We build small wind turbines that charge battery banks at remote sites. We need a permanent magnet generator that the turbine hub drives directly, with no gearbox.

1. Hub: bored to DIN 1448, taper 35 x 58, with a 6 mm key and an M20 x 1.5 nut. It must clear our bracket and its bolt heads.
2. Bracket: 10 mm thick, at the hub end, with a 95 mm centring bore and four M8 bolts on a 115 mm circle. It carries the whole machine and earths its frame.
3. Output: at least 1.3 kW continuous at 500 rpm, three-phase, on three flexible leads at the end away from the hub. Our controller rectifies it and steps it up for a 48 V battery. It accepts 45 to 55 Hz at 500 rpm, and at most 55 V rms between open leads.
4. Light wind: no more than 1 N m to start and keep turning, unloaded.
5. Loads: hub and blades weigh 18 kg. Wind pushes them toward the generator with 700 N. The fastest yaw acts like 3.6 kN across the hub's outer end.
6. The controller brakes by shorting the leads at up to 500 rpm until the blades stop. Runaway to 1,000 rpm must do no harm.
7. Outdoors, IP54, -20 to 40 °C, cooled only by the passing wind.
8. At most 215 mm across and 260 mm behind the bracket, lead tails aside.
9. At most 22 kg, for lifting up the mast.
10. Bearings must be replaceable without disturbing the winding.
11. Volume: 1,500 a year.

The maker is an electrical machine builder with machining, sheet work, welding, winding and varnishing. It has suppliers for castings, forgings, extrusions, mouldings, stampings, magnets, heat treatment and standard parts.

## Design

**A slow rotor in a small circle**

At 500 rpm the shaft turns at 52.4 rad/s. I aim for 1,380 W, above the 1.3 kW asked, and allow 215 W of losses, so the hub must supply 1,595 / 52.4 = 30 N m. That torque sets the size of the machine.

A disc machine looks attractive because it is short. Within 215 mm, coil ends and a wall leave about 175 mm of active diameter. With a 100 mm inner diameter, one disc gap needs 30 N m / (2π/3 x (87.5³ - 50³) mm³) = 26 kPa of magnetic shear. A drum rotor in a 106 mm bore, 100 mm long, needs 30 / (2π x 53² x 100 mm³) = 17 kPa. Two disc gaps would halve the first figure, but the stator between them could then lose its heat only through its rim. I choose the drum, with the stator against the outer wall.

The frequency window fixes the poles: 12 give 50 Hz, while 10 give 42 and 14 give 58. I use 36 slots, one per pole and phase. A gap field with a 1 T fundamental carries 0.637 x 27.7 x 100 mm² = 1.76 mWb a pole. With 66 turns a phase and a skew factor of 0.96, the open line voltage is 1.73 x 4.44 x 50 x 66 x 0.00176 x 0.96 = 43 V.

Each turn is eight 0.9 mm wires, 5.1 mm², so 23 A is 4.5 A/mm². More turns would let a plain rectifier charge at lower speed. But twice the turns in the same slots have four times the resistance, and the estimated 163 W of copper loss would pass 600 W at the same current. The controller steps the voltage up, so I keep the copper cool instead.

The core is 0.5 mm electrical steel, M400-50A, stamped and interlocked. The yoke behind the slots is 9.2 mm, so half a pole's flux gives 0.88 mWb / (9.2 x 100 mm²) = 1.0 T. Beside a rod notch 5.5 mm are left, and the field there is 1.6 T. Aramid liners 0.25 mm thick and glass laminate wedges insulate and close the slots. The end turns keep 2.5 mm from the tie rods.

**Starting in light wind**

Magnets prefer to rest opposite teeth, so I need skew. Skewing the stator by one slot would carry its outer notches 15 mm round the core, and straight tie rods could no longer pass. The rotor is skewed instead, as four identical packs stepped by 2.5°, a quarter slot each. Every pack has four keyways, at 0, 92.5, 185 and 277.5°, and uses a different one.

The 48 NdFeB blocks are 5 mm thick in the middle and crowned to R24. The air gap grows from 1 mm at a magnet's centre to about 2.5 mm at its edges, which softens each pole's entry under a tooth. I estimate 0.21 N m of cogging at the worst key play, 0.25 from seal and bearings and 0.27 from hysteresis: 0.7 N m together.

**The yaw load sets the shaft**

I design for 4,100 N at the taper's outer end, above the brief's 3.6 kN. The lever to the middle of the front bearing is 97 mm, so the moment is 398 N m. The front bearing slides on over the hub taper, so its bore cannot be under 35 mm. There the stress is 398,000 / (π x 35³ / 32) = 95 MPa, and an estimated 215 MPa at the undercut, against an estimated 330 MPa of endurance for 420 stainless.

The shaft and its keys must also bear 200 N m in braking. At 35 mm that adds 24 MPa of torsion, an estimated 54 at the undercut: √(215² + 3 x 54²) = 234 MPa together. The straight sides of the 10 x 8 x 100 rotor key reach only 10.5 mm into the front pack, where 50 N m / 19 mm on 10.5 x 2.7 mm gives 93 MPa. The hub key and the hub's own keyway bear 200 N m / 16 mm on 34 x 2.2 mm, 167 MPa, with the taper's grip left out. The key's least proof stress is 200 MPa.

The rear bearing sits 156.5 mm behind and carries 2.5 kN, the front one 6.6 kN. A 6205 and a 6207 take that, with static ratings of 7.8 and 15.3 kN. Between them the 38 mm shaft bows about 0.03 mm, small against the 1 mm gap.

Fixing the front bearing lengthwise would put a circlip groove where the shaft bends most. Instead the rear bearing locates the rotor, and a wave washer in the front seat pushes the same way as the wind. The thrust, 800 + 150 N, ends on a shoulder in the rear boss.

**The frame: fins, rods and two plates**

The housing could be cast, but 1° of draft over 173 mm adds 3.0 mm to each fin flank, more than the fin's 2.5 mm thickness. I extrude it in 6082-T6, saw it and bore it. Forty fins and eight ribs give about 0.20 m² of surface. At 30 W/m²K in the wind, 215 W warms it by 36 K.

Eight M8 rods run through the ribs on a 171 mm circle, partly in notches in the core. Outside the core they would need at least 179 mm, and with 24 mm washers a 203 mm plate. This way the plate is 195 mm.

The front plate carries the front bearing and hangs the whole machine from the bracket. I turn it in one piece from 6061-T6 bar, because a welded seat would put softened metal in that path. The rods end in blind threads, so the mounting face stays flat, and it is left bare to earth the frame. Four pockets in the plate's inner side, 20 mm deep, save 0.36 kg. They lie between the bracket's bolts and leave four ribs, 32 mm wide and 27 deep. If one opposite pair took the whole 398 N m, each rib would carry 398 / 0.115 = 3.5 kN over the 28 mm from rods to bolts. Beside the bolt's thread that is 97 N m on 24 x 27 mm, 33 MPa, against a least proof stress of 240 MPa for 6061-T6. The hub begins 24 mm ahead of that face: 10 for the bracket, 14 for bolt heads.

The rear end is loaded less. In one piece it would start as a 40 mm slice of 195 mm bar, 3.2 kg of metal. I cut the plate from sheet and weld in a turned boss with three outside stitches. The boss's collar bears on the plate's inner face, so thrust bypasses the welds.

The housing is shrunk on the core by 0.08 mm. Warm aluminium grows away from steel, and at full load in 40 °C air the grip is gone. Retaining compound and a 4 x 4 x 40 key then hold the stator. At the braking load of 200 N m, the key pushes with 2.35 kN on 1.2 x 36 mm of groove side, 54 MPa.

Each rod is tightened to 14 N m, which gives 14 / (0.2 x 0.008) = 8.7 kN. At -20 °C I expect about 5 kN to remain, while yaw and thrust together pull the worst rod with 1.2 kN.

**Bought parts and assembly**

Bearings, wave washer, seal, sealing cover, keys, rods, nuts, washers, gland and leads are standard parts.

The boss is welded into its plate and its seat bored. The stator is wound, laced and varnished, then dropped into the heated housing. Warm packs slide over the key against the shaft's collar, the magnets are bonded on, and the rotor is balanced. Bearings and front plate follow. The leads go through the rear plate, which is then seated.

The magnets pull hard sideways, so the rotor enters between a cup centre on its front end and a guide bar through the rear boss. Rods, nuts, cover, gland, seal and hub parts finish it.

**Check against the brief**

1. Hub: met; taper, key and thread to standard, 14 mm left beyond the bracket, where an M8 cap screw's head takes 8.
2. Bracket: fit and strength met; 95 mm spigot, four M8 on 115, bare face. The earth path to the housing and rear plate crosses sealed joints, and is to be tested; if it fails, a bonding strap must be added. Yaw and thrust pull the worst bolt with 4,100 x 80 / 115 + 800 / 4 = 3.1 kN, against the 21 kN proof load of an M8 of class 8.8.
3. Output: 1,380 W and 43 V open are calculated, to be tested. Frequency met, 50 Hz; leads met, three through the rear plate.
4. Turning torque: 0.7 N m estimated, to be tested.
5. Loads: to be tested. The shaft's 215 MPa at its notches is an estimate, and the rear bearing's 2.5 kN tilts the boss against its welds, which I have not calculated and must work out before release.
6. Braking: to be tested. I expect 80 N m steady and a first peak near 135. A load of 125 N m would miss even that, so the shaft and its keys are worked out for 200, about half above the estimated peak, because a cold winding lifts it. The current is about 105 A, and 163 x (105 / 23)² = 3.4 kW heats the copper by about 2.6 K a second. Whether the blades stop in time stays open: the buyer must give their run-down time, and I must then work out the winding's peak temperature and choose a magnet grade that this current cannot weaken. Runaway: open. The magnet bonds bear it, at 0.02 MPa where epoxy holds several, but the leads reach about 86 V and the controller accepts 55. It needs a higher rating or a cut-out ahead of it, which the buyer has yet to settle.
7. IP54 and winding temperature: to be tested; the insulation is good for 155 °C. At -20 °C the housing's notches reach an estimated 170 MPa, which is all the least proof stress of 6063-T6 and would leave no reserve. The housing is therefore 6082-T6, whose least proof stress of 250 MPa gives a reserve of 250 / 170 = 1.5; it is slower to extrude and costs more. The notches must still be tested.
8. Size: met; 195 mm across, 221 mm behind the bracket to the gland cap.
9. Mass: not yet shown, to be weighed; core and packs 9.7 kg, housing and end parts 4.0, copper 3.4, shaft 2.1, magnets 0.8 and the rest 1.7 make 21.7 kg, only 0.3 under the limit, with copper and core stacking estimated. If the first machine is over, the front plate's pockets must grow. The shaft and front plate are heavy for the yaw load, and the copper for cool running. A 112 mm core and a front plate without pockets would give 1,500 W but weigh about 24 kg, 2 kg too much, so I keep only 80 W above the brief.
10. Service: met; with cover and nuts off and the rear boss warmed, the front plate and rotor draw out on a guide and the winding stays put.
11. Volume: met in the choice of processes; stamping and an extrusion die suit 1,500 a year.

One more limit remains. With a plain rectifier the machine would start charging only near 440 rpm, so it depends on the step-up controller.

design.py (build123d, millimetres) builds the pieces and their assembly, and ends with product, the parts list, where each made piece names the folder of its shop programs. Its other words: bodies: what moves as one, the first standing still; joins: how the copies of a body hold; joints: a tree, each at 0 in the pose drawn; flexible: thin and springy; order: each copy with the way it comes from, and how far; show: about six seconds of the product at work; stands: false if it is held, hung or bolted down; mounted: what a wall, door or bench holds; part_of: the larger machine; in_place: wound, tied or threaded where it sits; carries: the load of its use; yearly: how many are made in a year; spec: the ratings, loads, sizes and flows of such a product; harnesses: wires and cables with their ends, holds and runs, cut to length.

FILE: design.py
"""Three-phase permanent magnet wind generator: 12 poles, 36 slots, 1.38 kW at 500 rpm for a 48 V battery."""
from math import cos, radians, sin, tan

from build123d import *


# Most pieces are built along z, toward the drive end. Names ending in _Y count from the rear plate's outer face.
# Ratings. 66 turns a phase and 1.76 mWb a pole give 43 V between open lines and 37 V under load. Rectifier, current limit, brake
# and the battery's fuse belong to the turbine's controller, which must be the boost (MPPT) kind to charge under 440 rpm.
RPM, WATTS, VOLTS, AMPS = 500, 1380, 37, 23
POLES, SLOTS, SLOT_TURNS, STRANDS, WIRE_D = 12, 36, 11, 8, 0.9  # 4.5 A/mm2
HZ = POLES * RPM / 120

# Frame
PLATE_D, RIM, HOUSING_L = 195, 3, 173
LENGTH, AXIS_Z = HOUSING_L + 2 * RIM, PLATE_D / 2
RODS, ROD_CIRCLE = 8, 171
ROD_START = 180 / RODS
TUBE_D, FIN_TIP_D, FIN_T, FIN_R, FINS_PER_BAY = 181, 194, 2.5, 0.8, 5
RIB_R = 8.5
RIB_FOOT_T, RIB_FOOT_W = 6.5, 23.5  # the wall is thicker where the hoop load goes round a rod
REGISTER_D, ENTRY_D, ENTRY_LEAD = 168, 171, 2  # the bore: a step stops the stator, a wider entry leads it to its seat
SPIGOT_L, PLAY, EDGE, LEAD_IN = 4, 0.05, 0.5, 1  # the plates' spigots, chamfers
REAR_PLATE_T = RIM + SPIGOT_L
TAP_D, TAP_PITCH, TAP_L, TAP_DRILL, TAP_DRILL_L, DRILL_POINT = 8, 1.25, 16, 6.8, 20.5, 2  # every blind M8 hole

# Mounting face with the spigot and holes of IEC 60072 FT115; it is bare, so that it earths the frame to the mast
FACE_D, FACE_H = 180, 20
MOUNT_D, MOUNT_H, MOUNT_CIRCLE, MOUNT_HOLES, MOUNT_START = 95, 3, 115, 4, 45
FRONT_PLATE_Y, FACE_Y = LENGTH - RIM - SPIGOT_L, LENGTH + FACE_H
FRONT_PLATE_T = FACE_Y + MOUNT_H - FRONT_PLATE_Y
POCKET_L, POCKET_W, POCKET_H, POCKET_R = 62, 30, 20, 60  # in the inner side, between the mounting holes, to save weight

# Stator
STATOR_D, STATOR_BORE, CORE_L, CORE_Y, SHRINK = 170, 106, 100, 46, 0.08  # the housing bears 85 MPa at 20 C, 170 at -20 C
STATOR_KEY, STATOR_KEYWAY, STATOR_KEY_ANGLE = (4, 4, 40), 2.5, 45  # lines up the rod notches, and takes the torque when hot
HOUSING_KEYWAY_W, HOUSING_KEYWAY = 4.3, 1.8
TOOTH_W, TOOTH_TIP, MOUTH_W, SLOT_END_R = 4.8, 1, 2.5, 72
LINER_T, CUFF, WEDGE_T, WEDGE_W = 0.25, 3, 1, 3.9
END_TURN_D, END_TURN_BORE, END_TURN_L, END_TURN_R = 158, 111, 19, 6
LACES, LACE_T, LACE_ARC = 12, 0.3, 2.5
CORE_END_Y, WEDGE_R = CORE_Y + CORE_L, STATOR_BORE / 2 + TOOTH_TIP
COIL_R, LINER_L = WEDGE_R + WEDGE_T, CORE_L + 2 * CUFF
END_TURN_YS = (CORE_Y - CUFF - END_TURN_L / 2, CORE_END_Y + CUFF + END_TURN_L / 2)
HALF_PITCH = radians(180 / SLOTS)
SLOT_ROUND = SLOT_END_R * sin(HALF_PITCH) - TOOTH_W / 2

# Rotor: four like packs, each on another of its keyways. Steps of a quarter slot and crowned magnets keep the cogging
# near 0.1 N m
AIR_GAP, MAGNET_T, MAGNET_W, MAGNET_CROWN, MAGNET_PLAY, SEAT_RIB = 1, 5, 22, 24, 0.1, 2
PACKS, PACK_BORE, PACK_GRIP = 4, 38, 0.03
PACK_HOLES, PACK_HOLE_D, PACK_HOLE_CIRCLE = 8, 15, 63
MARK, MARK_R, MARK_PITCH = 1.5, 26, 4
PACK_L, SKEW = CORE_L / PACKS, 360 / SLOTS / PACKS
KEYWAY_ANGLES = [k * (360 / PACKS + SKEW) for k in range(PACKS)]
SEAT_R, MAGNET_L = STATOR_BORE / 2 - AIR_GAP - MAGNET_T, PACK_L - 2 * MAGNET_PLAY

# Standard parts inside and at the drive end. The wave washer pushes the rotor the wind's way, onto the rear bearing
REAR_BORE, REAR_OD, REAR_W, REAR_RING = 25, 52, 15, 33.6  # ISO 15 bearing 6205-2Z
FRONT_BORE, FRONT_OD, FRONT_W, FRONT_RING = 35, 72, 17, 46.8  # ISO 15 bearing 6207-2Z
JOURNAL_GRIP, KEY_GRIP, KEY_PLAY = 0.01, 0.03, 0.15  # journals k6; keyways P9 in the shaft, free in the stamped packs
REAR_SEAT, FRONT_SEAT = REAR_OD - 0.006, FRONT_OD + 0.015  # the middle of K7, and of H7: the front ring slides
RACE_GAP, RING_CORNER = 0.6, 1
WAVE_OD, WAVE_ID, WAVE_T, WAVE_H = 71.6, 61, 0.8, 1.5  # 3.5 high when free
SEAL_OD, SEAL_W, SEAL_LEAD, SEAL_STOP_D, SEAL_STOP_T = 52, 7, 0.35, 44, 2  # DIN 3760 AS, pressed against a shoulder
COVER_W, COVER_T = 6.5, 1.5  # sealing cover VK
ROTOR_KEY, ROTOR_KEYWAY = (10, 8, 100), 5  # DIN 6885 A: width, height, length; depth in the shaft
HUB_KEY, HUB_KEYWAY, PACK_KEYWAY = (6, 6, 40), 3.5, 3.3
HUB_WASHER = (21, 37, 3)  # bore, outside, thickness
HUB_NUT_AF, HUB_NUT_HEX_H, HUB_NUT_H, HUB_NUT_CROWN = 30, 18, 24, 28.2  # self-locking; 100 N m on the hub, with paste on the thread
SEAL_Y = FACE_Y + MOUNT_H - LEAD_IN
WAVE_Y = SEAL_Y - SEAL_W - SEAL_STOP_T - WAVE_H
REAR_BEARING_Y, FRONT_BEARING_Y = 18, WAVE_Y - FRONT_W

# Rear boss
BOSS_D, BOSS_H, BOSS_HOLE = 68, 5, 26
BEADS, BEAD_LEG, BEAD_ARC, BEAD_START, RIPPLES = 3, 4.5, 64, 90, 16
BOSS_LIP, BOSS_RECESS, BOSS_COLLAR, REAR_BOSS_L = 1, 45, 74, 40
GUIDE_D, GUIDE_END = 23, 19  # the bar that guides the rotor into the stator runs in this bore

# Shaft, with a hub seat DIN 1448 35 x 58, taper 1 : 10. The hub stands 2 past the taper's end, so that the nut draws it on,
# and 24 ahead of the mounting face, clear of a bracket 10 thick and its bolts
HUB_D, HUB_L, TAPER, HUB_DRAW, HUB_GAP = 35, 58, 0.1, 2, 24
SEAL_TRACK = FRONT_BORE - 0.05  # h11: the bearing passes without scoring it
SHOULDER_D, SHOULDER_L, PILOT_D, COLLAR_D = 32, 1.5, 37.8, 44
UNDERCUT_R, UNDERCUT_T, UNDERCUT_FLAT, UNDERCUT_SLOPE = 0.8, 0.3, 1.4, 15  # DIN 509 E
THREAD_D, THREAD_PITCH, THREAD_L, RELIEF_D, RELIEF_L = 20, 1.5, 32, 17.7, 4
CENTRE_D, CENTRE_ANGLE = 11, 60  # the rear centre is tapped for the guide bar
SHAFT_Y, PILOT_Y, HUB_Y = REAR_BEARING_Y - LEAD_IN, REAR_BEARING_Y + REAR_W + SHOULDER_L, FACE_Y + HUB_GAP
NUT_Y = HUB_Y + HUB_L - HUB_DRAW
SHAFT_L = NUT_Y + THREAD_L - SHAFT_Y
ROTOR_KEY_Y = PILOT_Y + 2 + ROTOR_KEY[2] / 2  # the key begins on the pilot, and lines each pack up before it grips
KEYWAYS = [(ROTOR_KEY, PACK_BORE / 2 - ROTOR_KEYWAY, ROTOR_KEY_Y),
           (HUB_KEY, (HUB_D - TAPER * HUB_L / 2) / 2 - HUB_KEYWAY, HUB_Y + HUB_L / 2)]
SHAFT_STEPS = [(d, y - SHAFT_Y) for d, y in [  # each diameter, and where it ends
    (REAR_BORE + JOURNAL_GRIP, REAR_BEARING_Y + REAR_W), (SHOULDER_D, PILOT_Y), (PILOT_D, CORE_Y), (PACK_BORE + PACK_GRIP, CORE_END_Y),
    (COLLAR_D, FRONT_BEARING_Y), (FRONT_BORE + JOURNAL_GRIP, WAVE_Y), (SEAL_TRACK, NUT_Y), (RELIEF_D, NUT_Y + RELIEF_L),
    (THREAD_D, NUT_Y + THREAD_L)]]
HUB_CONE = [(SEAL_TRACK, HUB_Y + (HUB_D - SEAL_TRACK) / TAPER - SHAFT_Y), (HUB_D - TAPER * (NUT_Y - HUB_Y), NUT_Y - SHAFT_Y)]
UNDERCUTS = [  # the seat's diameter, its shoulder, the side that it lies on, depth; deeper under the sharp edge of the packs
    (*SHAFT_STEPS[0], -1, UNDERCUT_T), (*SHAFT_STEPS[3], -1, UNDERCUT_R),
    (FRONT_BORE + JOURNAL_GRIP, FRONT_BEARING_Y - SHAFT_Y, 1, UNDERCUT_T)]

# The tie rods are locked into the front plate so that 7 stand in each nut. 14 N m give 8.7 kN, and leave 3 kN at -40 C
ROD_D, ROD_L, ROD_HOLE, ROD_HOLE_POINT, ROD_IN_NUT = 8, 198, 9, 2.7, 7
WASHER = (8.4, 24, 1.5)  # bore, outside, thickness
NUT_AF, NUT_HEX_H, NUT_H, DOME_D, NUT_THREAD_L = 13, 6.4, 16, 12.3, 9.6  # DIN 1587

# Cable gland EN 62444 M16 x 1.5, and the leads
GLAND_X, GLAND_TURN = -68, 45
GLAND_AF, GLAND_HEX_H, CAP_GAP, CAP_HEX_H, GLAND_H, CAP_D, CAP_R, CAP_MOUTH = 19, 4, 0.3, 9, 22, 18.5, 4.2, 9.5
GRIP_GROOVES, GRIP_PITCH, GRIP_W = 9, 1, 0.45
CLAWS, CLAW_T, CLAW_W, CLAW_L = 12, 0.6, 1.7, 2.5
GLAND_D, GLAND_PITCH, GLAND_THREAD_L, GLAND_BORE, GLAND_NECK_H = 16, 1.5, 8, 10.8, 15
INSERT_D, INSERT_Z, INSERT_H = 13, 9, 10
LEAD_D, LEAD_CIRCLE = 3.1, 4.2
JOINTS = {"U": (67, 30), "V": (73, 0), "W": (61.5, 60)}  # radius and angle at which each lead is fused to its coil
SLEEVE = (4.5, 5.5, 20)  # over each joint: bore, outside, length
FIRST_TIE, LAST_TIE, LEAD_LOOP = 30, 120, 98  # degrees past the joint, angle, free length on to the gland
LEAD_Y = CORE_Y - CUFF - END_TURN_L - SLEEVE[1] / 2

FOOT = (Align.CENTER, Align.CENTER, Align.MIN)
OUTWARD = (Align.MIN, Align.CENTER)


def stepped(*steps):
    """Half section of a stepped round from z = 0, given each diameter and where it ends."""
    starts = [0] + [end for _, end in steps]
    return [(0, 0), *[(d / 2, z) for (d, end), start in zip(steps, starts) for z in (start, end)], (0, starts[-1])]


def rims(part, *places):
    """The round edges at each (diameter, z)."""
    return [e for e in part.edges().filter_by(GeomType.CIRCLE)
            if any(abs(2 * e.radius - d) < 0.2 and abs(e.center().Z - z) < 0.01 for d, z in places)]


def blind_thread():
    """The room of a tapped blind hole, from z = 0 upward."""
    with BuildPart() as hole:
        Cylinder(TAP_D / 2, TAP_L, align=FOOT)
        Cylinder(TAP_DRILL / 2, TAP_DRILL_L - DRILL_POINT, align=FOOT)
        with Locations((0, 0, TAP_DRILL_L - DRILL_POINT)):
            Cone(TAP_DRILL / 2, 0, DRILL_POINT, align=FOOT)
    return hole.part


def housing_section(bore):
    places = RODS * (FINS_PER_BAY + 1)
    with BuildSketch() as section:
        Circle(TUBE_D / 2)
        with Locations(*[Rot(0, 0, ROD_START + k * 360 / places) for k in range(places) if k % (FINS_PER_BAY + 1)]):
            with Locations((STATOR_D / 2, 0)):
                RectangleRounded((FIN_TIP_D - STATOR_D) / 2, FIN_T, FIN_R, align=OUTWARD)
        with PolarLocations(FIN_TIP_D / 2 - RIB_R, RODS, ROD_START):
            Circle(RIB_R)
        with PolarLocations(STATOR_D / 2, RODS, ROD_START):
            Rectangle(RIB_FOOT_T, RIB_FOOT_W, align=OUTWARD)
        fillet([v for v in section.vertices() if Vector(v).length < (TUBE_D + FIN_TIP_D) / 4], FIN_R)
        with PolarLocations(STATOR_D / 2 + HOUSING_KEYWAY, 1, STATOR_KEY_ANGLE):
            RectangleRounded(2 * HOUSING_KEYWAY_W, HOUSING_KEYWAY_W, EDGE, align=(Align.MAX, Align.CENTER), mode=Mode.SUBTRACT)
        Circle(bore / 2, mode=Mode.SUBTRACT)
        with PolarLocations((ROD_CIRCLE - ROD_HOLE) / 2, RODS, ROD_START):  # rod channels, open to the bore
            SlotCenterToCenter(ROD_HOLE, ROD_HOLE, mode=Mode.SUBTRACT)
    return section.sketch


def make_housing():
    with BuildPart() as housing:
        extrude(housing_section(REGISTER_D - 2 * EDGE), HOUSING_L)
        with BuildSketch(Plane.XZ):
            Polygon((0, 0), (REGISTER_D / 2 + EDGE, 0), (REGISTER_D / 2, EDGE), (REGISTER_D / 2, CORE_Y - RIM),
                    (STATOR_D / 2, CORE_Y - RIM), (STATOR_D / 2, CORE_END_Y - RIM), (ENTRY_D / 2, CORE_END_Y - RIM + ENTRY_LEAD),
                    (ENTRY_D / 2, HOUSING_L - EDGE), (ENTRY_D / 2 + EDGE, HOUSING_L), (0, HOUSING_L), align=None)
        revolve(axis=Axis.Z, mode=Mode.SUBTRACT)
    return housing.part


def make_rear_plate():
    with BuildPart() as plate:
        with BuildSketch(Plane.XZ):
            Polygon(*stepped((PLATE_D, RIM), (REGISTER_D - PLAY, REAR_PLATE_T)), align=None)
        revolve(axis=Axis.Z)
        chamfer(rims(plate, (REGISTER_D, REAR_PLATE_T)), EDGE)
        Hole(BOSS_D / 2)
        with PolarLocations(ROD_CIRCLE / 2, RODS, ROD_START):
            Hole(ROD_HOLE / 2)
        with Locations((GLAND_X, 0)):
            Hole(GLAND_D / 2)
    return plate.part


def make_front_plate():
    """The end shield at the drive end, in one piece."""
    face, stop = FACE_Y - FRONT_PLATE_Y, WAVE_Y + WAVE_H - FRONT_PLATE_Y
    with BuildPart() as plate:
        with BuildSketch(Plane.XZ):
            Polygon(*stepped((ENTRY_D - PLAY, SPIGOT_L), (PLATE_D, SPIGOT_L + RIM), (MOUNT_D, FRONT_PLATE_T)), align=None)
            Polygon((0, SPIGOT_L + RIM), (PLATE_D / 2, SPIGOT_L + RIM), (FACE_D / 2, face), (0, face), align=None)
            Polygon(*stepped((FRONT_SEAT, stop), (SEAL_STOP_D, stop + SEAL_STOP_T), (SEAL_OD, FRONT_PLATE_T)),
                    align=None, mode=Mode.SUBTRACT)
            with Locations((SEAL_OD / 2, FRONT_PLATE_T)):
                Polygon((0, 0), (0, -LEAD_IN), (SEAL_LEAD, 0), align=None, mode=Mode.SUBTRACT)
        revolve(axis=Axis.Z)
        chamfer(rims(plate, (ENTRY_D, 0), (MOUNT_D, FRONT_PLATE_T)), EDGE)
        chamfer(rims(plate, (FRONT_OD, 0)), LEAD_IN)
        with PolarLocations(ROD_CIRCLE / 2, RODS, ROD_START):
            Cylinder(ROD_HOLE / 2, SPIGOT_L, align=FOOT, mode=Mode.SUBTRACT)
            with Locations((0, 0, SPIGOT_L)):
                Cone(ROD_HOLE / 2, 0, ROD_HOLE_POINT, align=FOOT, mode=Mode.SUBTRACT)
                add(blind_thread(), mode=Mode.SUBTRACT)
        with Locations(Location((0, 0, face), (180, 0, 0))), PolarLocations(MOUNT_CIRCLE / 2, MOUNT_HOLES, MOUNT_START):
            add(blind_thread(), mode=Mode.SUBTRACT)
        with BuildSketch():
            with PolarLocations(POCKET_R, MOUNT_HOLES):
                SlotOverall(POCKET_L, POCKET_W, rotation=90)
        extrude(amount=POCKET_H, mode=Mode.SUBTRACT)
    return plate.part


def make_rear_boss():
    with BuildPart() as boss:
        with BuildSketch(Plane.XZ):
            Polygon(*stepped((BOSS_D - PLAY, BOSS_H + REAR_PLATE_T), (BOSS_COLLAR, REAR_BOSS_L)), align=None)
            Polygon(*stepped((BOSS_HOLE, BOSS_LIP + COVER_W), (GUIDE_D, GUIDE_END), (BOSS_RECESS, BOSS_H + REAR_BEARING_Y),
                             (REAR_SEAT, REAR_BOSS_L)), align=None, mode=Mode.SUBTRACT)
        revolve(axis=Axis.Z)
        chamfer(rims(boss, (BOSS_COLLAR, REAR_BOSS_L)), EDGE)
        chamfer(rims(boss, (REAR_OD, REAR_BOSS_L)), LEAD_IN)
    return boss.part


def make_weld_bead():
    """One rippled TIG stitch in the corner between the rear boss and its plate."""
    root = (BOSS_D - PLAY) / 2
    with BuildPart() as bead:
        for k, fullness in enumerate([0.5, *[1, 0.9] * (RIPPLES - 1), 1, 0.5]):
            leg = BEAD_LEG * fullness
            with BuildSketch(Plane.XZ.rotated((0, 0, k * BEAD_ARC / (2 * RIPPLES)))):
                with BuildLine():
                    Polyline((root, leg), (root, 0), (root + leg, 0))
                    RadiusArc((root + leg, 0), (root, leg), -1.5 * leg)
                make_face()
        loft(ruled=True)
    return bead.part


def slot_section(start, inset=0):
    """A round-bottomed slot between parallel teeth, along x from start."""
    half = start * tan(HALF_PITCH) - (TOOTH_W / 2 + inset) / cos(HALF_PITCH)
    r = SLOT_ROUND - inset
    x, y = SLOT_END_R - r * sin(HALF_PITCH), r * cos(HALF_PITCH)
    with BuildSketch() as slot:
        with BuildLine():
            Polyline((x, y), (start, half), (start, -half), (x, -y))
            ThreePointArc((x, -y), (SLOT_END_R + r, 0), (x, y))
        make_face()
    return slot.sketch


def make_stator_core(stock=0):
    with BuildPart() as core:
        with BuildSketch():
            Circle((STATOR_D + SHRINK) / 2 + stock)
            Circle(STATOR_BORE / 2, mode=Mode.SUBTRACT)
            with PolarLocations(0, SLOTS):
                add(slot_section(WEDGE_R), mode=Mode.SUBTRACT)
            with PolarLocations(WEDGE_R, SLOTS):
                Rectangle(4 * TOOTH_TIP, MOUTH_W, mode=Mode.SUBTRACT)
            with PolarLocations(ROD_CIRCLE / 2, RODS, ROD_START):  # the tie rods pass through these notches
                Circle(ROD_HOLE / 2, mode=Mode.SUBTRACT)
            with PolarLocations(STATOR_D / 2 - STATOR_KEYWAY, 1, STATOR_KEY_ANGLE):
                Rectangle(STATOR_KEY[1], STATOR_KEY[0] + PLAY, align=OUTWARD, mode=Mode.SUBTRACT)
        extrude(amount=CORE_L)
    return core.part


def make_slot_liner():
    with BuildPart() as liner:
        with BuildSketch():
            add(slot_section(WEDGE_R))  # its legs lap the wedge's edges
            add(slot_section(STATOR_BORE / 2, LINER_T), mode=Mode.SUBTRACT)
        extrude(amount=LINER_L)
    return liner.part


def make_slot_wedge():
    with BuildPart() as wedge:
        Box(WEDGE_T, WEDGE_W, LINER_L, align=FOOT)
    return wedge.part


def make_winding():
    """The room that 18 coils of three slots' span fill; the star point is laced into the rear end turns."""
    with BuildPart() as winding:
        with BuildSketch(Plane.XY.offset(-END_TURN_R)):
            with PolarLocations(0, SLOTS):
                add(slot_section(COIL_R, LINER_T))
        extrude(amount=LINER_L + 2 * END_TURN_R)
        with BuildSketch(Plane.XZ.rotated((0, 0, 180 / SLOTS))):
            with Locations((END_TURN_BORE / 2, -END_TURN_L / 2), (END_TURN_BORE / 2, LINER_L + END_TURN_L / 2)):
                RectangleRounded((END_TURN_D - END_TURN_BORE) / 2, END_TURN_L, END_TURN_R, align=OUTWARD)
        revolve(axis=Axis.Z)
    return winding.part


def make_lacing():
    """One turn of the tape that is laced round the end turns, over every third tooth"""
    with BuildPart() as lacing:
        with BuildSketch(Plane.XZ.rotated((0, 0, -LACE_ARC / 2))):
            with Locations(((END_TURN_D + END_TURN_BORE) / 4, 0)):
                for t, mode in ((LACE_T, Mode.ADD), (0, Mode.SUBTRACT)):
                    RectangleRounded((END_TURN_D - END_TURN_BORE) / 2 + 2 * t, END_TURN_L + 2 * t, END_TURN_R + t, mode=mode)
        revolve(axis=Axis.Z, revolution_arc=LACE_ARC)
    return lacing.part


def make_shaft():
    with BuildPart() as shaft:
        with BuildSketch(Plane.XZ) as section:
            Polygon(*stepped(*SHAFT_STEPS), align=None)
            Polygon((HUB_D, NUT_Y - SHAFT_Y), *[(d / 2, z) for d, z in reversed(HUB_CONE)], align=None, mode=Mode.SUBTRACT)
            for d, z, side, depth in UNDERCUTS:
                root, ramp = d / 2 - depth, depth / tan(radians(UNDERCUT_SLOPE))
                Polygon((d / 2, z), (root, z), (root, z + side * UNDERCUT_FLAT), (d / 2, z + side * (UNDERCUT_FLAT + ramp)),
                        align=None, mode=Mode.SUBTRACT)
                fillet(section.vertices().sort_by_distance((root, z))[0], UNDERCUT_R)
            Polygon((0, 0), (CENTRE_D / 2, 0), (0, CENTRE_D / 2 / tan(radians(CENTRE_ANGLE / 2))), align=None, mode=Mode.SUBTRACT)
        revolve(axis=Axis.Z)
        chamfer(rims(shaft, (REAR_BORE, 0), (THREAD_D, SHAFT_L)), LEAD_IN)
        chamfer(rims(shaft, (PILOT_D, PILOT_Y - SHAFT_Y)), EDGE)
        add(blind_thread(), mode=Mode.SUBTRACT)
        for (width, height, length), floor, y in KEYWAYS:
            with BuildSketch(Plane.XZ.offset(floor)):
                with Locations((0, y - SHAFT_Y)):
                    SlotOverall(length, width - KEY_GRIP, rotation=90)
            extrude(amount=height, mode=Mode.SUBTRACT)
    return shaft.part


def make_rotor_pack(stock=0):
    with BuildPart() as pack:
        with BuildSketch():
            Circle(SEAT_R + SEAT_RIB)
            with PolarLocations(SEAT_R, POLES):  # flat magnet seats between low ribs
                Rectangle(MAGNET_T, MAGNET_W + 2 * MAGNET_PLAY, align=OUTWARD, mode=Mode.SUBTRACT)
            Circle(PACK_BORE / 2 - stock, mode=Mode.SUBTRACT)
            with Locations(*[Rot(0, 0, a - 90) for a in KEYWAY_ANGLES]):
                Rectangle(PACK_BORE / 2 + PACK_KEYWAY, ROTOR_KEY[0] + KEY_PLAY, align=OUTWARD, mode=Mode.SUBTRACT)
            with PolarLocations(PACK_HOLE_CIRCLE / 2, PACK_HOLES, 180 / PACK_HOLES + (PACKS - 1) * SKEW / 2):
                Circle(PACK_HOLE_D / 2, mode=Mode.SUBTRACT)
            # one to four arrows number the keyways in the order of fitting; all packs go on with them pointing the same way round
            with Locations(*[Rot(0, 0, a - 90) * Pos(MARK_R + n * MARK_PITCH, 0) for k, a in enumerate(KEYWAY_ANGLES) for n in range(k + 1)]):
                RegularPolygon(MARK, 3, rotation=90, mode=Mode.SUBTRACT)
        extrude(amount=PACK_L)
    return pack.part


def make_magnet(stock=0):
    """Flat base on x = 0, crowned toward the air gap."""
    with BuildPart() as magnet:
        with BuildSketch(Plane.XY.offset(-stock)):
            with Locations((-stock, 0)):
                Rectangle(2 * MAGNET_T, MAGNET_W + 2 * stock, align=OUTWARD)
            with Locations((MAGNET_T - MAGNET_CROWN, 0)):
                Circle(MAGNET_CROWN + stock, mode=Mode.INTERSECT)
        extrude(amount=MAGNET_L + 2 * stock)
    return magnet.part


def make_ring(bore, outside, thickness, corner=0):
    """A flat washer, a sleeve, or one ring of a bearing."""
    with BuildPart() as ring:
        Cylinder(outside / 2, thickness, align=FOOT)
        Hole(bore / 2)
        chamfer(rims(ring, (outside, thickness)), 0.3)
        if corner:
            fillet(rims(ring, (bore, 0), (bore, thickness)), corner)
    return ring.part


def make_wave_washer():
    wave = (WAVE_H - WAVE_T) / 2
    turns = [radians(a) for a in range(0, 360, 10)]
    edges = [Edge.make_spline([(d / 2 * cos(a), d / 2 * sin(a), wave + wave * cos(3 * a)) for a in turns], periodic=True)
             for d in (WAVE_ID, WAVE_OD)]
    with BuildPart() as washer:
        extrude(Face.make_surface_from_curves(*edges), amount=WAVE_T, dir=(0, 0, 1))
    return washer.part


def make_shaft_seal():
    """Air side on z = 0: dust lip, main lip, and the case that grips the bore."""
    r, out = SEAL_TRACK / 2, SEAL_OD / 2
    with BuildPart() as seal:
        with BuildSketch(Plane.XZ):
            Polygon((r + 1.5, 0), (out, 0), (out, SEAL_W - 0.7), (out - 0.6, SEAL_W), (out - 2.4, SEAL_W), (out - 2.4, 2),
                    (r + 2.5, 2), (r + 2.5, 6.6), (r + 1.6, 6.6), (r, 5), (r + 1.4, 1.6), (r, 0.7), (r, 0.3), align=None)
        revolve(axis=Axis.Z)
    return seal.part


def make_sealing_cover():
    """A rubber-clad cup, sunk in the rear boss's hole with its closed face outward, keeps rain from the bearing"""
    with BuildPart() as cover:
        Cylinder(BOSS_HOLE / 2, COVER_W, align=FOOT)
        chamfer(rims(cover, (BOSS_HOLE, COVER_W)), EDGE)
        with Locations((0, 0, COVER_T)):
            Cylinder(BOSS_HOLE / 2 - COVER_T, COVER_W, align=FOOT, mode=Mode.SUBTRACT)
    return cover.part


def make_key(width, height, length):
    with BuildPart() as key:
        with BuildSketch():
            SlotOverall(length, width)
        extrude(amount=height)
        chamfer(key.edges().filter_by(Plane.XY), 0.3)
    return key.part


def make_tie_rod():
    with BuildPart() as rod:
        Cylinder(ROD_D / 2, ROD_L, align=(Align.CENTER, Align.CENTER, Align.MAX))
    return rod.part


def hexagon(flats, height):
    """A nut's hexagon with its corners turned off."""
    with BuildPart() as blank:
        Cylinder(0.58 * flats, height, align=FOOT)
        chamfer(blank.edges().filter_by(GeomType.CIRCLE), 0.07 * flats)
        with BuildSketch():
            RegularPolygon(flats / 2, 6, major_radius=False)
        extrude(amount=height, mode=Mode.INTERSECT)
    return blank.part


def make_dome_nut():
    with BuildPart() as nut:
        Cylinder(DOME_D / 2, NUT_H, align=FOOT)
        fillet(rims(nut, (DOME_D, NUT_H)), 0.49 * DOME_D)
        add(hexagon(NUT_AF, NUT_HEX_H))
        Cylinder(ROD_D / 2, NUT_THREAD_L, align=FOOT, mode=Mode.SUBTRACT)
    return nut.part


def make_hub_nut():
    with BuildPart() as nut:
        Cylinder(HUB_NUT_CROWN / 2, HUB_NUT_H, align=FOOT)
        fillet(rims(nut, (HUB_NUT_CROWN, HUB_NUT_H)), 2)
        add(hexagon(HUB_NUT_AF, HUB_NUT_HEX_H))
        Hole(THREAD_D / 2)
    return nut.part


def make_gland_body():
    with BuildPart() as body:
        add(hexagon(GLAND_AF, GLAND_HEX_H))
        with Locations((0, 0, -GLAND_THREAD_L)):
            Cylinder(GLAND_D / 2, GLAND_THREAD_L + GLAND_NECK_H, align=FOOT)
        Hole(GLAND_BORE / 2)
        with Locations((0, 0, INSERT_Z)):
            Cylinder(INSERT_D / 2, INSERT_H, align=FOOT, mode=Mode.SUBTRACT)
    return body.part


def make_gland_insert():
    with BuildPart() as insert:
        with BuildSketch(Plane.XY.offset(INSERT_Z)):
            Circle(INSERT_D / 2)
            with PolarLocations(LEAD_CIRCLE / 2, 3, 90):
                Circle(LEAD_D / 2, mode=Mode.SUBTRACT)
        extrude(amount=INSERT_H)
        with Locations((0, 0, INSERT_Z + INSERT_H)), PolarLocations(CAP_MOUTH / 2 - 0.7 * CLAW_T, CLAWS):
            Box(CLAW_T, CLAW_W, CLAW_L, align=FOOT)  # the tips of the clamping claws in the cap's mouth, as one with the rubber
    return insert.part


def make_gland_cap():
    low = GLAND_HEX_H + CAP_GAP
    with BuildPart() as cap:
        with Locations((0, 0, low)):
            Cylinder(CAP_D / 2, GLAND_H - low, align=FOOT)
            add(hexagon(GLAND_AF, CAP_HEX_H))
        fillet(rims(cap, (CAP_D, GLAND_H)), CAP_R)
        with BuildSketch(Plane.XY.offset(low)):  # grip grooves on the flats
            with PolarLocations(GLAND_AF / 2, 6, 30):
                with GridLocations(0, GRIP_PITCH, 1, GRIP_GROOVES):
                    Rectangle(GRIP_W, GRIP_W)
        extrude(amount=CAP_HEX_H, mode=Mode.SUBTRACT)
        with BuildSketch(Plane.XZ):
            Polygon(*stepped((GLAND_D, GLAND_NECK_H + 1), (INSERT_D, INSERT_Z + INSERT_H), (CAP_MOUTH, GLAND_H)), align=None)
        revolve(axis=Axis.Z, mode=Mode.SUBTRACT)
    return cap.part


def forward(y):
    """On the machine's axis, z toward the drive end."""
    return Location((0, y, AXIS_Z), (-90, 0, 0))


def backward(y):
    """On the machine's axis, z toward the lead end."""
    return Location((0, y, AXIS_Z), (90, 0, 0))


def around(place, count, radius=0, start=0):
    return [place * Rot(0, 0, start + k * 360 / count) * Pos(radius, 0, 0) for k in range(count)]


def magnet_rows(first):
    """Pack and angle of the magnets in every second row."""
    return [(k, row * 360 / POLES - k * SKEW) for k in range(PACKS) for row in range(first, POLES, 2)]


MAGNETS = {"Magnet north": magnet_rows(0), "Magnet south": magnet_rows(1)}  # by the pole that faces outward

if __name__ == "__main__":
    bead, liner, wedge, pack, magnet = make_weld_bead(), make_slot_liner(), make_slot_wedge(), make_rotor_pack(), make_magnet()
    rod, washer, dome_nut, lacing, sleeve = make_tie_rod(), make_ring(*WASHER), make_dome_nut(), make_lacing(), make_ring(*SLEEVE)
    pack_places = [forward(CORE_END_Y - (k + 1) * PACK_L) for k in range(PACKS)]
    north, south = [[pack_places[k] * Rot(0, 0, a) * Pos(SEAT_R, 0, MAGNET_PLAY) for k, a in rows] for rows in MAGNETS.values()]
    stator_key_place = (forward(CORE_Y + LEAD_IN + STATOR_KEY[2] / 2) * Rot(0, 0, STATOR_KEY_ANGLE)
                        * Location((STATOR_D / 2 - STATOR_KEYWAY, 0, 0), (0, 90, 0)))
    rotor_key_place, hub_key_place = [Location((0, y, AXIS_Z + floor), (0, 0, 90)) for _, floor, y in KEYWAYS]
    gland = backward(0) * Pos(GLAND_X, 0, 0)
    assembly = Compound(children=[
        forward(RIM) * make_housing(),  # Housing-1
        forward(0) * make_rear_plate(),  # Rear plate-1
        forward(FRONT_PLATE_Y) * make_front_plate(),  # Front plate-1
        forward(-BOSS_H) * make_rear_boss(),  # Rear boss-1
        *[p * bead for p in around(backward(0), BEADS, 0, BEAD_START)],  # Weld bead
        forward(CORE_Y) * make_stator_core(),  # Stator core-1
        stator_key_place * make_key(*STATOR_KEY),  # Stator key-1
        *[p * liner for p in around(forward(CORE_Y - CUFF), SLOTS)],  # Slot liner
        *[p * wedge for p in around(forward(CORE_Y - CUFF), SLOTS, WEDGE_R + WEDGE_T / 2)],  # Slot wedge
        forward(CORE_Y - CUFF) * make_winding(),  # Winding-1
        *[p * lacing for y in END_TURN_YS for p in around(forward(y), LACES, 0, 180 / LACES)],  # Lacing
        *[backward(LEAD_Y) * Rot(0, 0, a) * Location((r, SLEEVE[2] / 2, 0), (90, 0, 0)) * sleeve for r, a in JOINTS.values()],  # Joint sleeve
        forward(SHAFT_Y) * make_shaft(),  # Shaft-1
        rotor_key_place * make_key(*ROTOR_KEY),  # Rotor key-1
        *[p * Rot(0, 0, -a) * pack for p, a in zip(pack_places, KEYWAY_ANGLES)],  # Rotor pack
        *[p * magnet for p in north],  # Magnet north
        *[p * magnet for p in south],  # Magnet south
        forward(REAR_BEARING_Y) * make_ring(REAR_BORE, REAR_RING, REAR_W, RING_CORNER),  # Rear bearing inner ring-1
        forward(REAR_BEARING_Y) * make_ring(REAR_RING + RACE_GAP, REAR_OD, REAR_W),  # Rear bearing outer ring-1
        forward(FRONT_BEARING_Y) * make_ring(FRONT_BORE, FRONT_RING, FRONT_W, RING_CORNER),  # Front bearing inner ring-1
        forward(FRONT_BEARING_Y) * make_ring(FRONT_RING + RACE_GAP, FRONT_OD, FRONT_W),  # Front bearing outer ring-1
        forward(WAVE_Y) * make_wave_washer(),  # Wave washer-1
        backward(SEAL_Y) * make_shaft_seal(),  # Shaft seal-1
        forward(BOSS_LIP - BOSS_H) * make_sealing_cover(),  # Sealing cover-1
        hub_key_place * make_key(*HUB_KEY),  # Hub key-1
        forward(NUT_Y) * make_ring(*HUB_WASHER),  # Hub washer-1
        forward(NUT_Y + HUB_WASHER[2]) * make_hub_nut(),  # Hub nut-1
        *[p * rod for p in around(backward(-WASHER[2] - ROD_IN_NUT), RODS, ROD_CIRCLE / 2, ROD_START)],  # Tie rod
        *[p * washer for p in around(backward(0), RODS, ROD_CIRCLE / 2, ROD_START)],  # Wide washer
        *[p * dome_nut for p in around(backward(-WASHER[2]), RODS, ROD_CIRCLE / 2, ROD_START)],  # Dome nut
        gland * Rot(0, 0, GLAND_TURN) * make_gland_body(),  # Gland body-1
        gland * make_gland_insert(),  # Gland insert-1
        gland * Rot(0, 0, GLAND_TURN) * make_gland_cap(),  # Gland cap-1
    ])


def copies(name, count):
    return [f"{name}-{k + 1}" for k in range(count)]


def from_rear(names, travel):
    return {"put": names, "from": [0, -1, 0], "travel": travel}


def from_front(names, travel):
    return {"put": names, "from": [0, 1, 0], "travel": travel}


def thread(male, d, pitch, z0, z1):
    return {"male": male, "d": d, "pitch": pitch, "from": [0, 0, z0], "to": [0, 0, z1]}


def lead(phase, angle, length, *way):
    """A phase lead: fused to its coil inside a sleeve, taped round the rear end turns, gripped in the gland after a slack loop,
    and stripped for the rectifier."""
    radius, joint = JOINTS[phase]

    def at(a):
        return [radius * cos(radians(a)), LEAD_Y, AXIS_Z + radius * sin(radians(a))]

    def along(a):
        return [-sin(radians(a)), 0, cos(radians(a))]

    grip = [GLAND_X + LEAD_CIRCLE / 2 * cos(radians(angle)), -INSERT_Z - INSERT_H / 2, AXIS_Z + LEAD_CIRCLE / 2 * sin(radians(angle))]
    ties = {"first tie": joint + FIRST_TIE, "last tie": LAST_TIE}
    curve, bare = Edge.make_spline(way[:-1]), Vector(way[-1]) - Vector(way[-2])
    return {"name": f"Lead {phase}", "after": "Joint sleeve-1",
            "ends": {"coil": {"on": "Winding-1", "by": "weld", "at": at(joint), "out": along(joint)},
                     "strip": {"by": "strip", "at": way[-2], "along": list(bare.normalized())},
                     "tip": {"by": "open", "at": way[-1], "out": list(-bare.normalized())}},
            "holds": {**{name: {"by": "tape", "on": "Winding-1", "at": at(a), "along": along(a)} for name, a in ties.items()},
                      "gland": {"by": "Gland insert-1", "at": grip, "along": [0, -1, 0], "after": "Gland cap-1"}},
            "runs": [["coil", round(radius * radians(FIRST_TIE)) - 1, "first tie"],
                     {"via": ["first tie", round(radius * radians(LAST_TIE - joint - FIRST_TIE)),
                              *[at(a) for a in range(joint + FIRST_TIE + 10, LAST_TIE, 10)], "last tie"], "dressed": True},
                     ["last tie", LEAD_LOOP, "gland"],
                     {"via": ["gland", length, *[list(curve @ (k / 20)) for k in range(20)], "strip"], "dressed": True},
                     ["strip", round(bare.length), "tip"]],
            "cables": [{"kind": "1x4 red PTFE cable", "d": LEAD_D, "from": "coil", "to": "strip",
                        "cores": [[phase, "1", "1", "grey", AMPS]]}],
            "wires": [[phase, "strip.1", "tip.1", "4 mm2 grey PTFE", AMPS]]}


GLAND = "cable gland M16 x 1.5 with three-hole insert, nylon, IP68"
REAR_BEARING = ["Rear bearing inner ring-1", "Rear bearing outer ring-1"]
FRONT_BEARING = ["Front bearing inner ring-1", "Front bearing outer ring-1"]
SLEEVES = copies("Joint sleeve", len(JOINTS))
MAGNET_SEATS = [(f"{name}-{n + 1}", f"Rotor pack-{k + 1}", radians(a)) for name, rows in MAGNETS.items() for n, (k, a) in enumerate(rows)]

product = {
    "name": "Permanent magnet wind generator",
    "yearly": 1500,
    "part_of": "wind turbine",
    "stands": False,  # it has no feet, and rolls until it is bolted on
    "mounted": ["Front plate-1"],
    "pieces": {
        "Housing": {"folder": "housing", "material": "aluminium 6082-T6", "finish": "aluminium"},
        "Rear plate": {"folder": "rear_plate", "material": "aluminium 6061-T6", "finish": "aluminium"},
        "Front plate": {"folder": "front_plate", "material": "aluminium 6061-T6", "finish": "aluminium"},
        "Rear boss": {"folder": "rear_boss", "material": "aluminium 6061-T6", "finish": "aluminium"},
        "Stator core": {"folder": "stator_core", "material": "electrical steel M400-50A", "finish": "steel"},
        "Slot liner": {"folder": "slot_liner", "material": "aramid paper", "finish": "white plastic"},
        "Slot wedge": {"folder": "slot_wedge", "material": "pultruded GRP", "finish": "#c9b458 plastic"},
        # three phases, with aramid paper between them in the end turns, as one piece
        "Winding": {"folder": "winding", "material": "copper winding", "finish": "copper"},
        "Shaft": {"folder": "shaft", "material": "stainless steel 420", "finish": "stainless steel",
                  "threads": [thread(True, THREAD_D, THREAD_PITCH, SHAFT_L, SHAFT_L - THREAD_L + RELIEF_L)]},
        "Rotor pack": {"folder": "rotor_pack", "material": "electrical steel M400-50A", "finish": "steel"},
        **{name: {"folder": "magnet", "material": "magnet NdFeB", "finish": "nickel"} for name in MAGNETS},
        "Lacing": {"bought": "braided glass lacing tape 3 x 0.3, class F", "material": "fabric", "finish": "white fabric", "grams": 0.1},
        "Joint sleeve": {"bought": "silicone-coated glass braid sleeving 4.5 x 0.5, 20 long, 1.5 kV", "material": "silicone",
                         "finish": "white rubber", "grams": 0.3},
        # only the wire is bought: the welder lays each bead in place
        "Weld bead": {"bought": "TIG filler wire ER4043, as laid", "material": "aluminium", "finish": "aluminium", "grams": 1.3},
        # both bearings are the shielded, greased 2Z C3 kind, named by their size alone
        "Rear bearing inner ring": {"bought": "BEARING 6205"},
        "Rear bearing outer ring": {"bought": "BEARING 6205"},
        "Front bearing inner ring": {"bought": "BEARING 6207"},
        "Front bearing outer ring": {"bought": "BEARING 6207"},
        "Wave washer": {"bought": "wave spring washer for bearing 6207, 71.6 x 61 x 0.8, 150 N", "material": "spring steel",
                        "finish": "bright steel", "grams": 6.9, "flexible": True},
        "Shaft seal": {"bought": "rotary shaft seal 35 x 52 x 7, type AS, nbr", "material": "rubber", "finish": "black rubber", "grams": 18},
        "Sealing cover": {"bought": "bore sealing cover VK 26 x 6.5, nbr", "material": "rubber NBR", "finish": "black rubber", "grams": 5},
        "Stator key": {"bought": "parallel key DIN6885 A 4 x 4 x 40, steel C45", "material": "steel C45", "finish": "bright steel", "grams": 4.9},
        "Rotor key": {"bought": "parallel key DIN6885 A 10 x 8 x 100, steel C45", "material": "steel C45", "finish": "bright steel", "grams": 62},
        "Hub key": {"bought": "parallel key DIN6885 A 6 x 6 x 40, stainless A4", "material": "stainless steel 316",
                    "finish": "stainless steel", "grams": 11},
        "Hub washer": {"bought": "ISO7089 M20", "finish": "stainless steel"},
        "Hub nut": {"bought": "ISO7040 M20x1.5", "finish": "stainless steel"},
        "Tie rod": {"bought": f"ROD M{ROD_D}x{ROD_L} 8.8"},
        "Wide washer": {"bought": "wide washer M8, 24 x 1.5, stainless A2", "material": "stainless steel 304",
                        "finish": "stainless steel", "grams": 4.7},
        "Dome nut": {"bought": "DIN1587 M8", "finish": "stainless steel"},
        "Gland body": {"bought": GLAND, "material": "PA6", "finish": "white plastic", "grams": 3.3,
                       "threads": [thread(True, GLAND_D, GLAND_PITCH, 0, -GLAND_THREAD_L)]},
        "Gland insert": {"bought": GLAND, "material": "rubber", "finish": "black rubber", "grams": 1.3},
        "Gland cap": {"bought": GLAND, "material": "PA6", "finish": "white plastic", "grams": 2.1},
    },
    "bodies": {
        "frame": ["Housing-1"],
        "rotor": ["Shaft-1", "Rotor key-1", *copies("Rotor pack", PACKS), *[name for name, _, _ in MAGNET_SEATS], REAR_BEARING[0],
                  FRONT_BEARING[0], "Hub key-1", "Hub washer-1", "Hub nut-1"],
    },
    "joins": [
        ["Rear boss-1", "Rear plate-1", "weld"],  # TIG, three stitches outside
        *[[name, side, "weld"] for name in copies("Weld bead", BEADS) for side in ("Rear plate-1", "Rear boss-1")],
        ["Stator core-1", "Housing-1", "press"],  # the housing is shrunk on, with retaining compound in the seat
        ["Stator key-1", "Stator core-1", "glue"],  # retaining compound
        *[[name, "Stator core-1", "glue"] for name in copies("Slot liner", SLOTS) + copies("Slot wedge", SLOTS)],
        *[["Winding-1", name, "glue"] for name in copies("Slot liner", SLOTS) + copies("Lacing", 2 * LACES) + SLEEVES],
        *[[name, "Shaft-1", "press"] for name in ["Rotor key-1", "Hub key-1", REAR_BEARING[0], FRONT_BEARING[0], *copies("Rotor pack", PACKS)]],
        [REAR_BEARING[1], "Rear boss-1", "press"],
        *[[name, pack_name, "glue"] for name, pack_name, _ in MAGNET_SEATS],  # epoxy, 0.02 MPa at twice the rated speed
        # the rubber cases of seal and cover are sold 0.2 over their bores, and drawn as fitted
        ["Shaft seal-1", "Front plate-1", "press"],
        ["Sealing cover-1", "Rear boss-1", "press"],
    ],
    "joints": [{"name": "spin", "type": "hinge", "on": "frame", "moves": "rotor", "at": [0, FRONT_BEARING_Y, AXIS_Z], "axis": [0, 1, 0]}],
    "harnesses": [
        lead("U", 90, 186, (-67, -30, 94), (-61, -37, 85), (-44, -39, 77), (-15, -39, 79), (27, -38, 77), (92, -38, 78), (107, -38, 78)),
        lead("V", 210, 189, (-72, -29, 90), (-67, -34, 83), (-54, -35, 77), (-23, -34, 65), (-5, -33, 62), (15, -32, 62),
             (31, -31, 69), (46, -30, 80), (57, -30, 89), (69, -30, 95), (78, -30, 102), (88, -30, 113)),
        lead("W", 330, 183, (-65, -27, 91), (-59, -29, 79), (-49, -29, 72), (-17, -28, 61), (2, -27, 60), (18, -26, 65),
             (36, -26, 74), (49, -26, 83), (60, -26, 91), (69, -26, 95), (78, -26, 102), (88, -26, 113)),
    ],
    "order": [
        {"group": "rear end", "steps": [
            {"put": ["Rear plate-1"]}, from_front(["Rear boss-1"], 20), from_rear(copies("Weld bead", BEADS), 10)]},
        {"group": "front end", "steps": [{"put": ["Front plate-1"]}, from_rear(["Wave washer-1"], 30)]},
        {"group": "stator", "steps": [
            {"put": ["Stator core-1"]}, from_front(copies("Slot liner", SLOTS), 125), {"put": ["Winding-1"], "in_place": "wound"},
            from_front(copies("Slot wedge", SLOTS), 145), {"put": SLEEVES, "in_place": "threaded"},
            {"put": copies("Lacing", 2 * LACES), "in_place": "tied"}, from_rear(["Stator key-1"], 70)]},
        {"group": "rotor", "steps": [
            {"put": ["Shaft-1"]}, {"put": ["Rotor key-1"], "from": [0, 0, 1], "travel": 15},
            *[from_rear([name], 150) for name in copies("Rotor pack", PACKS)],  # warmed to 180 C, so that they slide
            # by jig; then each pole is probed and the rotor is balanced in two planes, to G 6.3
            *[{"put": [name], "from": [cos(a), 0, -sin(a)], "travel": 10} for name, _, a in MAGNET_SEATS],
            from_rear(REAR_BEARING, 25), from_front(FRONT_BEARING, 145), from_front(["@front end"], 145)]},
        {"put": ["Housing-1"]},
        from_front(["@stator"], 175),
        from_rear(["@rear end"], 45),
        # held against the magnets' pull by a centre in front, and behind by a bar through the warmed rear boss
        from_front(["@rotor"], 180),
        from_rear(copies("Tie rod", RODS), ROD_L),
        *[from_rear(copies(name, RODS), 20) for name in ("Wide washer", "Dome nut")],
        from_rear(["Sealing cover-1"], 15),
        from_rear(["Gland body-1", "Gland insert-1", "Gland cap-1"], 20),  # the body is screwed in first, the cap last
        from_front(["Shaft seal-1"], 125),
        {"put": ["Hub key-1"], "from": [0, 0, 1], "travel": 15},
        *[from_front([name], 40) for name in ("Hub washer-1", "Hub nut-1")],
    ],
    "show": [{"move": {"spin": 180}, "seconds": 2}, {"move": {"spin": 1440}, "seconds": 4, "steady": True}],
    "carries": [{"on": ["Shaft-1"], "newtons": 200}],  # hub and blades
    "spec": {
        "volts": VOLTS, "amps": AMPS, "watts": WATTS, "hz": HZ, "ka": 0.14, "watts_lost": 215, "cooling": "IC418",
        # A film of sealing compound closes the plate joints, both faces of the wide washers, the gland's thread and,
        # after welding, the rear boss's collar; it is not drawn
        "ip": 54, "size": [None, None, PLATE_D], "grams": 21700,  # with 3.4 kg of wire in the winding's room
        "mates": [["Gland body-1", "gland M16"], ["Front plate-1", f"PCD {MOUNT_CIRCLE}"], ["Shaft-1", "M20x1.5"],
                  ["Shaft-1", f"taper DIN 1448 {HUB_D} x {HUB_L}"]],
        "loads": [{"joint": "spin", "newton_metres": 200},  # braked by shorted leads; 30 at the rated output
                  {"on": "Shaft-1", "newtons": 4100, "way": [0, 0, -1], "at": [0, NUT_Y, AXIS_Z]},
                  {"on": "Shaft-1", "newtons": 800, "way": [0, -1, 0], "at": [0, HUB_Y, AXIS_Z]}],  # the wind's thrust
    },
}
